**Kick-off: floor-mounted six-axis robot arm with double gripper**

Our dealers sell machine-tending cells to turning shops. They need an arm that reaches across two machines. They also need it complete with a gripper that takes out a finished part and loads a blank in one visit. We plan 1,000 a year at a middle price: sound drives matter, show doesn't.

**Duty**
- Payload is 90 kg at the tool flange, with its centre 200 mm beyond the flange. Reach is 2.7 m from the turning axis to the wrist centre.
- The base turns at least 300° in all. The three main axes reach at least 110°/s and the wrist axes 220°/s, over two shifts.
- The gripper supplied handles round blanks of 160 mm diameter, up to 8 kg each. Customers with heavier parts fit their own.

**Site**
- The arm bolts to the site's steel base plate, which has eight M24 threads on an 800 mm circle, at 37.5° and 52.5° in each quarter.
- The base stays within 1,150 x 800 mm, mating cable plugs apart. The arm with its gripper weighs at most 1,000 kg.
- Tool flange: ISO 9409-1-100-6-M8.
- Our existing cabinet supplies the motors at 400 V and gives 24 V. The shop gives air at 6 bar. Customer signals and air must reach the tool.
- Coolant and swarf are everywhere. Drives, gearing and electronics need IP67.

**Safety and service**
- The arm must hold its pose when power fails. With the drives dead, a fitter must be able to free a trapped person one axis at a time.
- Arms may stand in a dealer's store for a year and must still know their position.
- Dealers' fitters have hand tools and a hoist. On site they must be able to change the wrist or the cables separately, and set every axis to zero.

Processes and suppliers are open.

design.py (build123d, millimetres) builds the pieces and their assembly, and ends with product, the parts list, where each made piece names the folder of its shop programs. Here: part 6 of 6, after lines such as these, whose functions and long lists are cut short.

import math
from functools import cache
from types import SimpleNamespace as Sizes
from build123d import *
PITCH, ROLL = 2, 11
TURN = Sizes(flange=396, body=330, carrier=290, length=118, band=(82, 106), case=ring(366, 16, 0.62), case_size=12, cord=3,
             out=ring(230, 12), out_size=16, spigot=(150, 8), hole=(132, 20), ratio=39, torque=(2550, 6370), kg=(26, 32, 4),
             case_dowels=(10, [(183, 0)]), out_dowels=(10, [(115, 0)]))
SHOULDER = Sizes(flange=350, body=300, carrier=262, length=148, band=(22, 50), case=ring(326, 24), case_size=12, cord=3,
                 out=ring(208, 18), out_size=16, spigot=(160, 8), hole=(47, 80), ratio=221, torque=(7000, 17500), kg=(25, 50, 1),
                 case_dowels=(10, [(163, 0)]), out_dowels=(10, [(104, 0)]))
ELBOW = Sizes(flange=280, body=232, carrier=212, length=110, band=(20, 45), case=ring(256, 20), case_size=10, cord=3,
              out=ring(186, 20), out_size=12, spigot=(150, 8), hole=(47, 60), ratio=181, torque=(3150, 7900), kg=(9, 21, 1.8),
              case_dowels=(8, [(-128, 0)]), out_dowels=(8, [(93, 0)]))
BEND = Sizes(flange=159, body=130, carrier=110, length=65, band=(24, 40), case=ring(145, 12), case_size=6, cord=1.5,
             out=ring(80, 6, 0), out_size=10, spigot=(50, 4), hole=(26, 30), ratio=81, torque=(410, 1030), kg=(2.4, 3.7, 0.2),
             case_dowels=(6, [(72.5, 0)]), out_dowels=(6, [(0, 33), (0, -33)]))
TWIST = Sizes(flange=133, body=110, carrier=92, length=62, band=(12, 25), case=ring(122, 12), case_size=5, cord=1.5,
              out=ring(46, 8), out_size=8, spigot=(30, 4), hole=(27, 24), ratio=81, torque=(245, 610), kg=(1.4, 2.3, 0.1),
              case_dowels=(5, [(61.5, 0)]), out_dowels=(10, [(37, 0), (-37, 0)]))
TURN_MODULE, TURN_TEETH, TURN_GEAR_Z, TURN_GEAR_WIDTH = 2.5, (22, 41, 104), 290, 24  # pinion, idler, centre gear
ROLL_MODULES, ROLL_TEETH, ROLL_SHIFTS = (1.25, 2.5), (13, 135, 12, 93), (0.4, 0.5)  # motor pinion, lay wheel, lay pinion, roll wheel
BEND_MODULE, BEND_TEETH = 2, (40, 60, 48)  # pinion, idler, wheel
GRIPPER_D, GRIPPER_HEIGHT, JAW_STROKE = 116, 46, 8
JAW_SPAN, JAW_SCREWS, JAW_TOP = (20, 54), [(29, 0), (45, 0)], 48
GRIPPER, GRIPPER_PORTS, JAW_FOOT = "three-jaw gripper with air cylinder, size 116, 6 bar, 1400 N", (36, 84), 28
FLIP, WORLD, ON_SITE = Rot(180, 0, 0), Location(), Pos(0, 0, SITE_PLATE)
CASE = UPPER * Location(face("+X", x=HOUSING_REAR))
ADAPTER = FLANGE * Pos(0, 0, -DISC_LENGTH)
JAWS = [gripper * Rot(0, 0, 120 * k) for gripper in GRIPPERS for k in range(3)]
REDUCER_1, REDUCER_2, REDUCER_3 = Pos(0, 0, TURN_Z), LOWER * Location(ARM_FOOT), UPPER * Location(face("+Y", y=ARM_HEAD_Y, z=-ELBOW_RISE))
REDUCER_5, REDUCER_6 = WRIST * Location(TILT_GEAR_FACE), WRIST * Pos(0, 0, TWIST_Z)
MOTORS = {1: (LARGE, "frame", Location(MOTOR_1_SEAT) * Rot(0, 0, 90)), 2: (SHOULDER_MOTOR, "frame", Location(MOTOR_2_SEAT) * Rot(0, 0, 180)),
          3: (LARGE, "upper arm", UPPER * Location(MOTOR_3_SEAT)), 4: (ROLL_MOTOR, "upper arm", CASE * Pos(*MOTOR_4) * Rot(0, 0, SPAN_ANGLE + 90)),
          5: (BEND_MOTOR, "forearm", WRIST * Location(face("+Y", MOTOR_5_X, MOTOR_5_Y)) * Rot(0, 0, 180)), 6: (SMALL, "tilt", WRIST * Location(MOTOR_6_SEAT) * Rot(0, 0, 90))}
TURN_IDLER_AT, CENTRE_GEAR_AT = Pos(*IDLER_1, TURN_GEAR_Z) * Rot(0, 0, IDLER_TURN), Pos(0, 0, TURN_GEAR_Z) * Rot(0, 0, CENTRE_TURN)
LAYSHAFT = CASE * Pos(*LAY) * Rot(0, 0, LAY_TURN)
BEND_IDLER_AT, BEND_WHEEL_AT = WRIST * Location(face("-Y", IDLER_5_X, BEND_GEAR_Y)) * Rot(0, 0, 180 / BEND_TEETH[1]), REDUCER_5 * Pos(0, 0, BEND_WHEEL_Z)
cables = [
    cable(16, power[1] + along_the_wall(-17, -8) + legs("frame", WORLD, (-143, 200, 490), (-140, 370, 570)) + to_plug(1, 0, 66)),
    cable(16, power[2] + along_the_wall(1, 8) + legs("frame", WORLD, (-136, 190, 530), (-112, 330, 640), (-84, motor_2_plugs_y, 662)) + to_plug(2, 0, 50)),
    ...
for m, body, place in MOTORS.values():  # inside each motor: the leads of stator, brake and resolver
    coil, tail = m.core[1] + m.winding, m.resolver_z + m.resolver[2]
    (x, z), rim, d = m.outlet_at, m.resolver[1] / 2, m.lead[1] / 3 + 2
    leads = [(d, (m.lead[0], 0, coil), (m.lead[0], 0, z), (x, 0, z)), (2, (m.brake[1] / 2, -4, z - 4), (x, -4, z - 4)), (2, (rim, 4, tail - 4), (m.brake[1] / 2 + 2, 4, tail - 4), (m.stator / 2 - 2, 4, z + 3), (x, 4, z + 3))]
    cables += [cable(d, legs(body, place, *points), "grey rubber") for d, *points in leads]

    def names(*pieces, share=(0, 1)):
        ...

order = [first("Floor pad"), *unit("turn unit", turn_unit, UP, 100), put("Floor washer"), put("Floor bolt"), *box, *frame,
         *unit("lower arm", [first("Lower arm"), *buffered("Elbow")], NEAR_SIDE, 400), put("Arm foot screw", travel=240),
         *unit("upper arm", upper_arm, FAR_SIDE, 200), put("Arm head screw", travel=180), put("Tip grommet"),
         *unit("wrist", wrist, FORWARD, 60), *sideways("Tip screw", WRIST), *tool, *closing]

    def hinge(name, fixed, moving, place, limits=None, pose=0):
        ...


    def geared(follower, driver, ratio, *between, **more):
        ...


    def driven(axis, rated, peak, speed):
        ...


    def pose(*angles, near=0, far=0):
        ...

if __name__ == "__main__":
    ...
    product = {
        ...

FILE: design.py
        # The ranges are the controller's, inside a fence; it also keeps the tool's valve block off the wrist at the far end of axis 5.
        "joints": [
            hinge("axis 1", "base", "frame", REDUCER_1, (-170, 170)), hinge("axis 2", "frame", "lower arm", REDUCER_2, (-75, 145)),
            hinge("axis 3", "lower arm", "upper arm", REDUCER_3, (-180, 70), -PITCH), hinge("axis 4", "upper arm", "forearm", CASE, (-300, 300)),
            hinge("axis 5", "forearm", "tilt", REDUCER_5 * FLIP, (-130, 130), 90), hinge("axis 6", "tilt", "tool", REDUCER_6, (-360, 360), ROLL),
            *(hinge(f"rotor {axis}", body, f"rotor {axis}", place) for axis, (_, body, place) in MOTORS.items()),
            hinge("centre gear", "frame", "centre gear", CENTRE_GEAR_AT), hinge("turn idler", "frame", "turn idler", TURN_IDLER_AT), hinge("layshaft", "upper arm", "layshaft", LAYSHAFT),
            hinge("bend wheel", "forearm", "bend wheel", BEND_WHEEL_AT * FLIP), hinge("bend idler", "forearm", "bend idler", BEND_IDLER_AT * FLIP),
            *({"name": f"jaw {k}", "type": "slide", "on": "tool", "moves": f"jaw {k}", "at": list((ON_SITE * place * Pos(JAW_SPAN[0], 0, JAW_FOOT)).position),
               "axis": list(place.x_axis.direction), "range": [-JAW_STROKE, 0]} for k, place in enumerate(JAWS, 1))],
        "couples": [
            geared("centre gear", "axis 1", TURN.ratio, "Input sleeve", "Turn carrier", unit=True),
            geared("turn idler", "centre gear", -TURN_TEETH[2] / TURN_TEETH[1], "Turn idler", "Centre gear"),
            geared("rotor 1", "turn idler", -TURN_TEETH[1] / TURN_TEETH[0], "Turn pinion", "Turn idler"),
            geared("rotor 2", "axis 2", SHOULDER.ratio, "Shoulder input gear", "Shoulder carrier", unit=True),
            geared("rotor 3", "axis 3", -ELBOW.ratio, "Elbow input gear", "Elbow carrier", unit=True),
            geared("layshaft", "axis 4", -ROLL_TEETH[3] / ROLL_TEETH[2], "Layshaft", "Roll wheel"),
            geared("rotor 4", "layshaft", -ROLL_TEETH[1] / ROLL_TEETH[0], "Pinion shaft", "Lay wheel"),
            geared("bend wheel", "axis 5", BEND.ratio, "Input shaft", "Bend carrier", unit=True),
            geared("bend idler", "bend wheel", -BEND_TEETH[2] / BEND_TEETH[1], "Bend idler", "Bend wheel"),
            geared("rotor 5", "bend idler", -BEND_TEETH[1] / BEND_TEETH[0], "Bend pinion", "Bend idler"),
            geared("rotor 6", "axis 6", TWIST.ratio, "Twist input gear", "Twist carrier", unit=True)],
        "drives": [driven(1, *TURN.torque, 140), driven(2, *SHOULDER.torque, 125), driven(3, *ELBOW.torque, 140), driven(4, 440, 1300, 300), driven(5, *BEND.torque, 250), driven(6, *TWIST.torque, 360),
                   # each gripper has one piston, which moves its three jaws together
                   *({"joint": f"jaw {k + 1}", "by": [names("Gripper")[k // 3], names("Jaw")[k]], "rated": 460, "peak": 460, "speed": 80} for k in range(6))],
        "tools": [{"on": "Turning disc-1", "at": list((ON_SITE * ADAPTER * Pos(0, 0, -200)).position), "payload_kg": 90}],
        "carries": [{"on": ["Turning disc-1"], "newtons": 900}],
        "cables": cables,
        "order": order,
        "show": [
            {"move": pose(-70, 28, 12, 0, -38, 60), "seconds": 1.4}, {"move": pose(-70, 28, 12, 0, -38, 60, near=1), "seconds": 0.3},
            {"move": pose(0, -18, 8, 70, -50, 0, near=1), "seconds": 1.2}, {"move": pose(100, 22, -10, 0, -100, -180, near=1), "seconds": 1.5},
            {"move": pose(100, 22, -10, 0, -100, -180, far=1), "seconds": 0.3}, {"move": pose(0, 0, 0, 0, 0, 0), "seconds": 1.5}],
        "stands": False,
        "mounted": names("Floor pad", "Floor bolt"),
        # IP67 holds for motors, gear cases, the boards' compartment and the potted inlets. The connector box holds only sheathed cable, and drains by the gaps at its floor.
        "spec": {"grams": 844000, "ip": 67, "mates": [["Turning disc-1", "PCD 100"]]},
    }
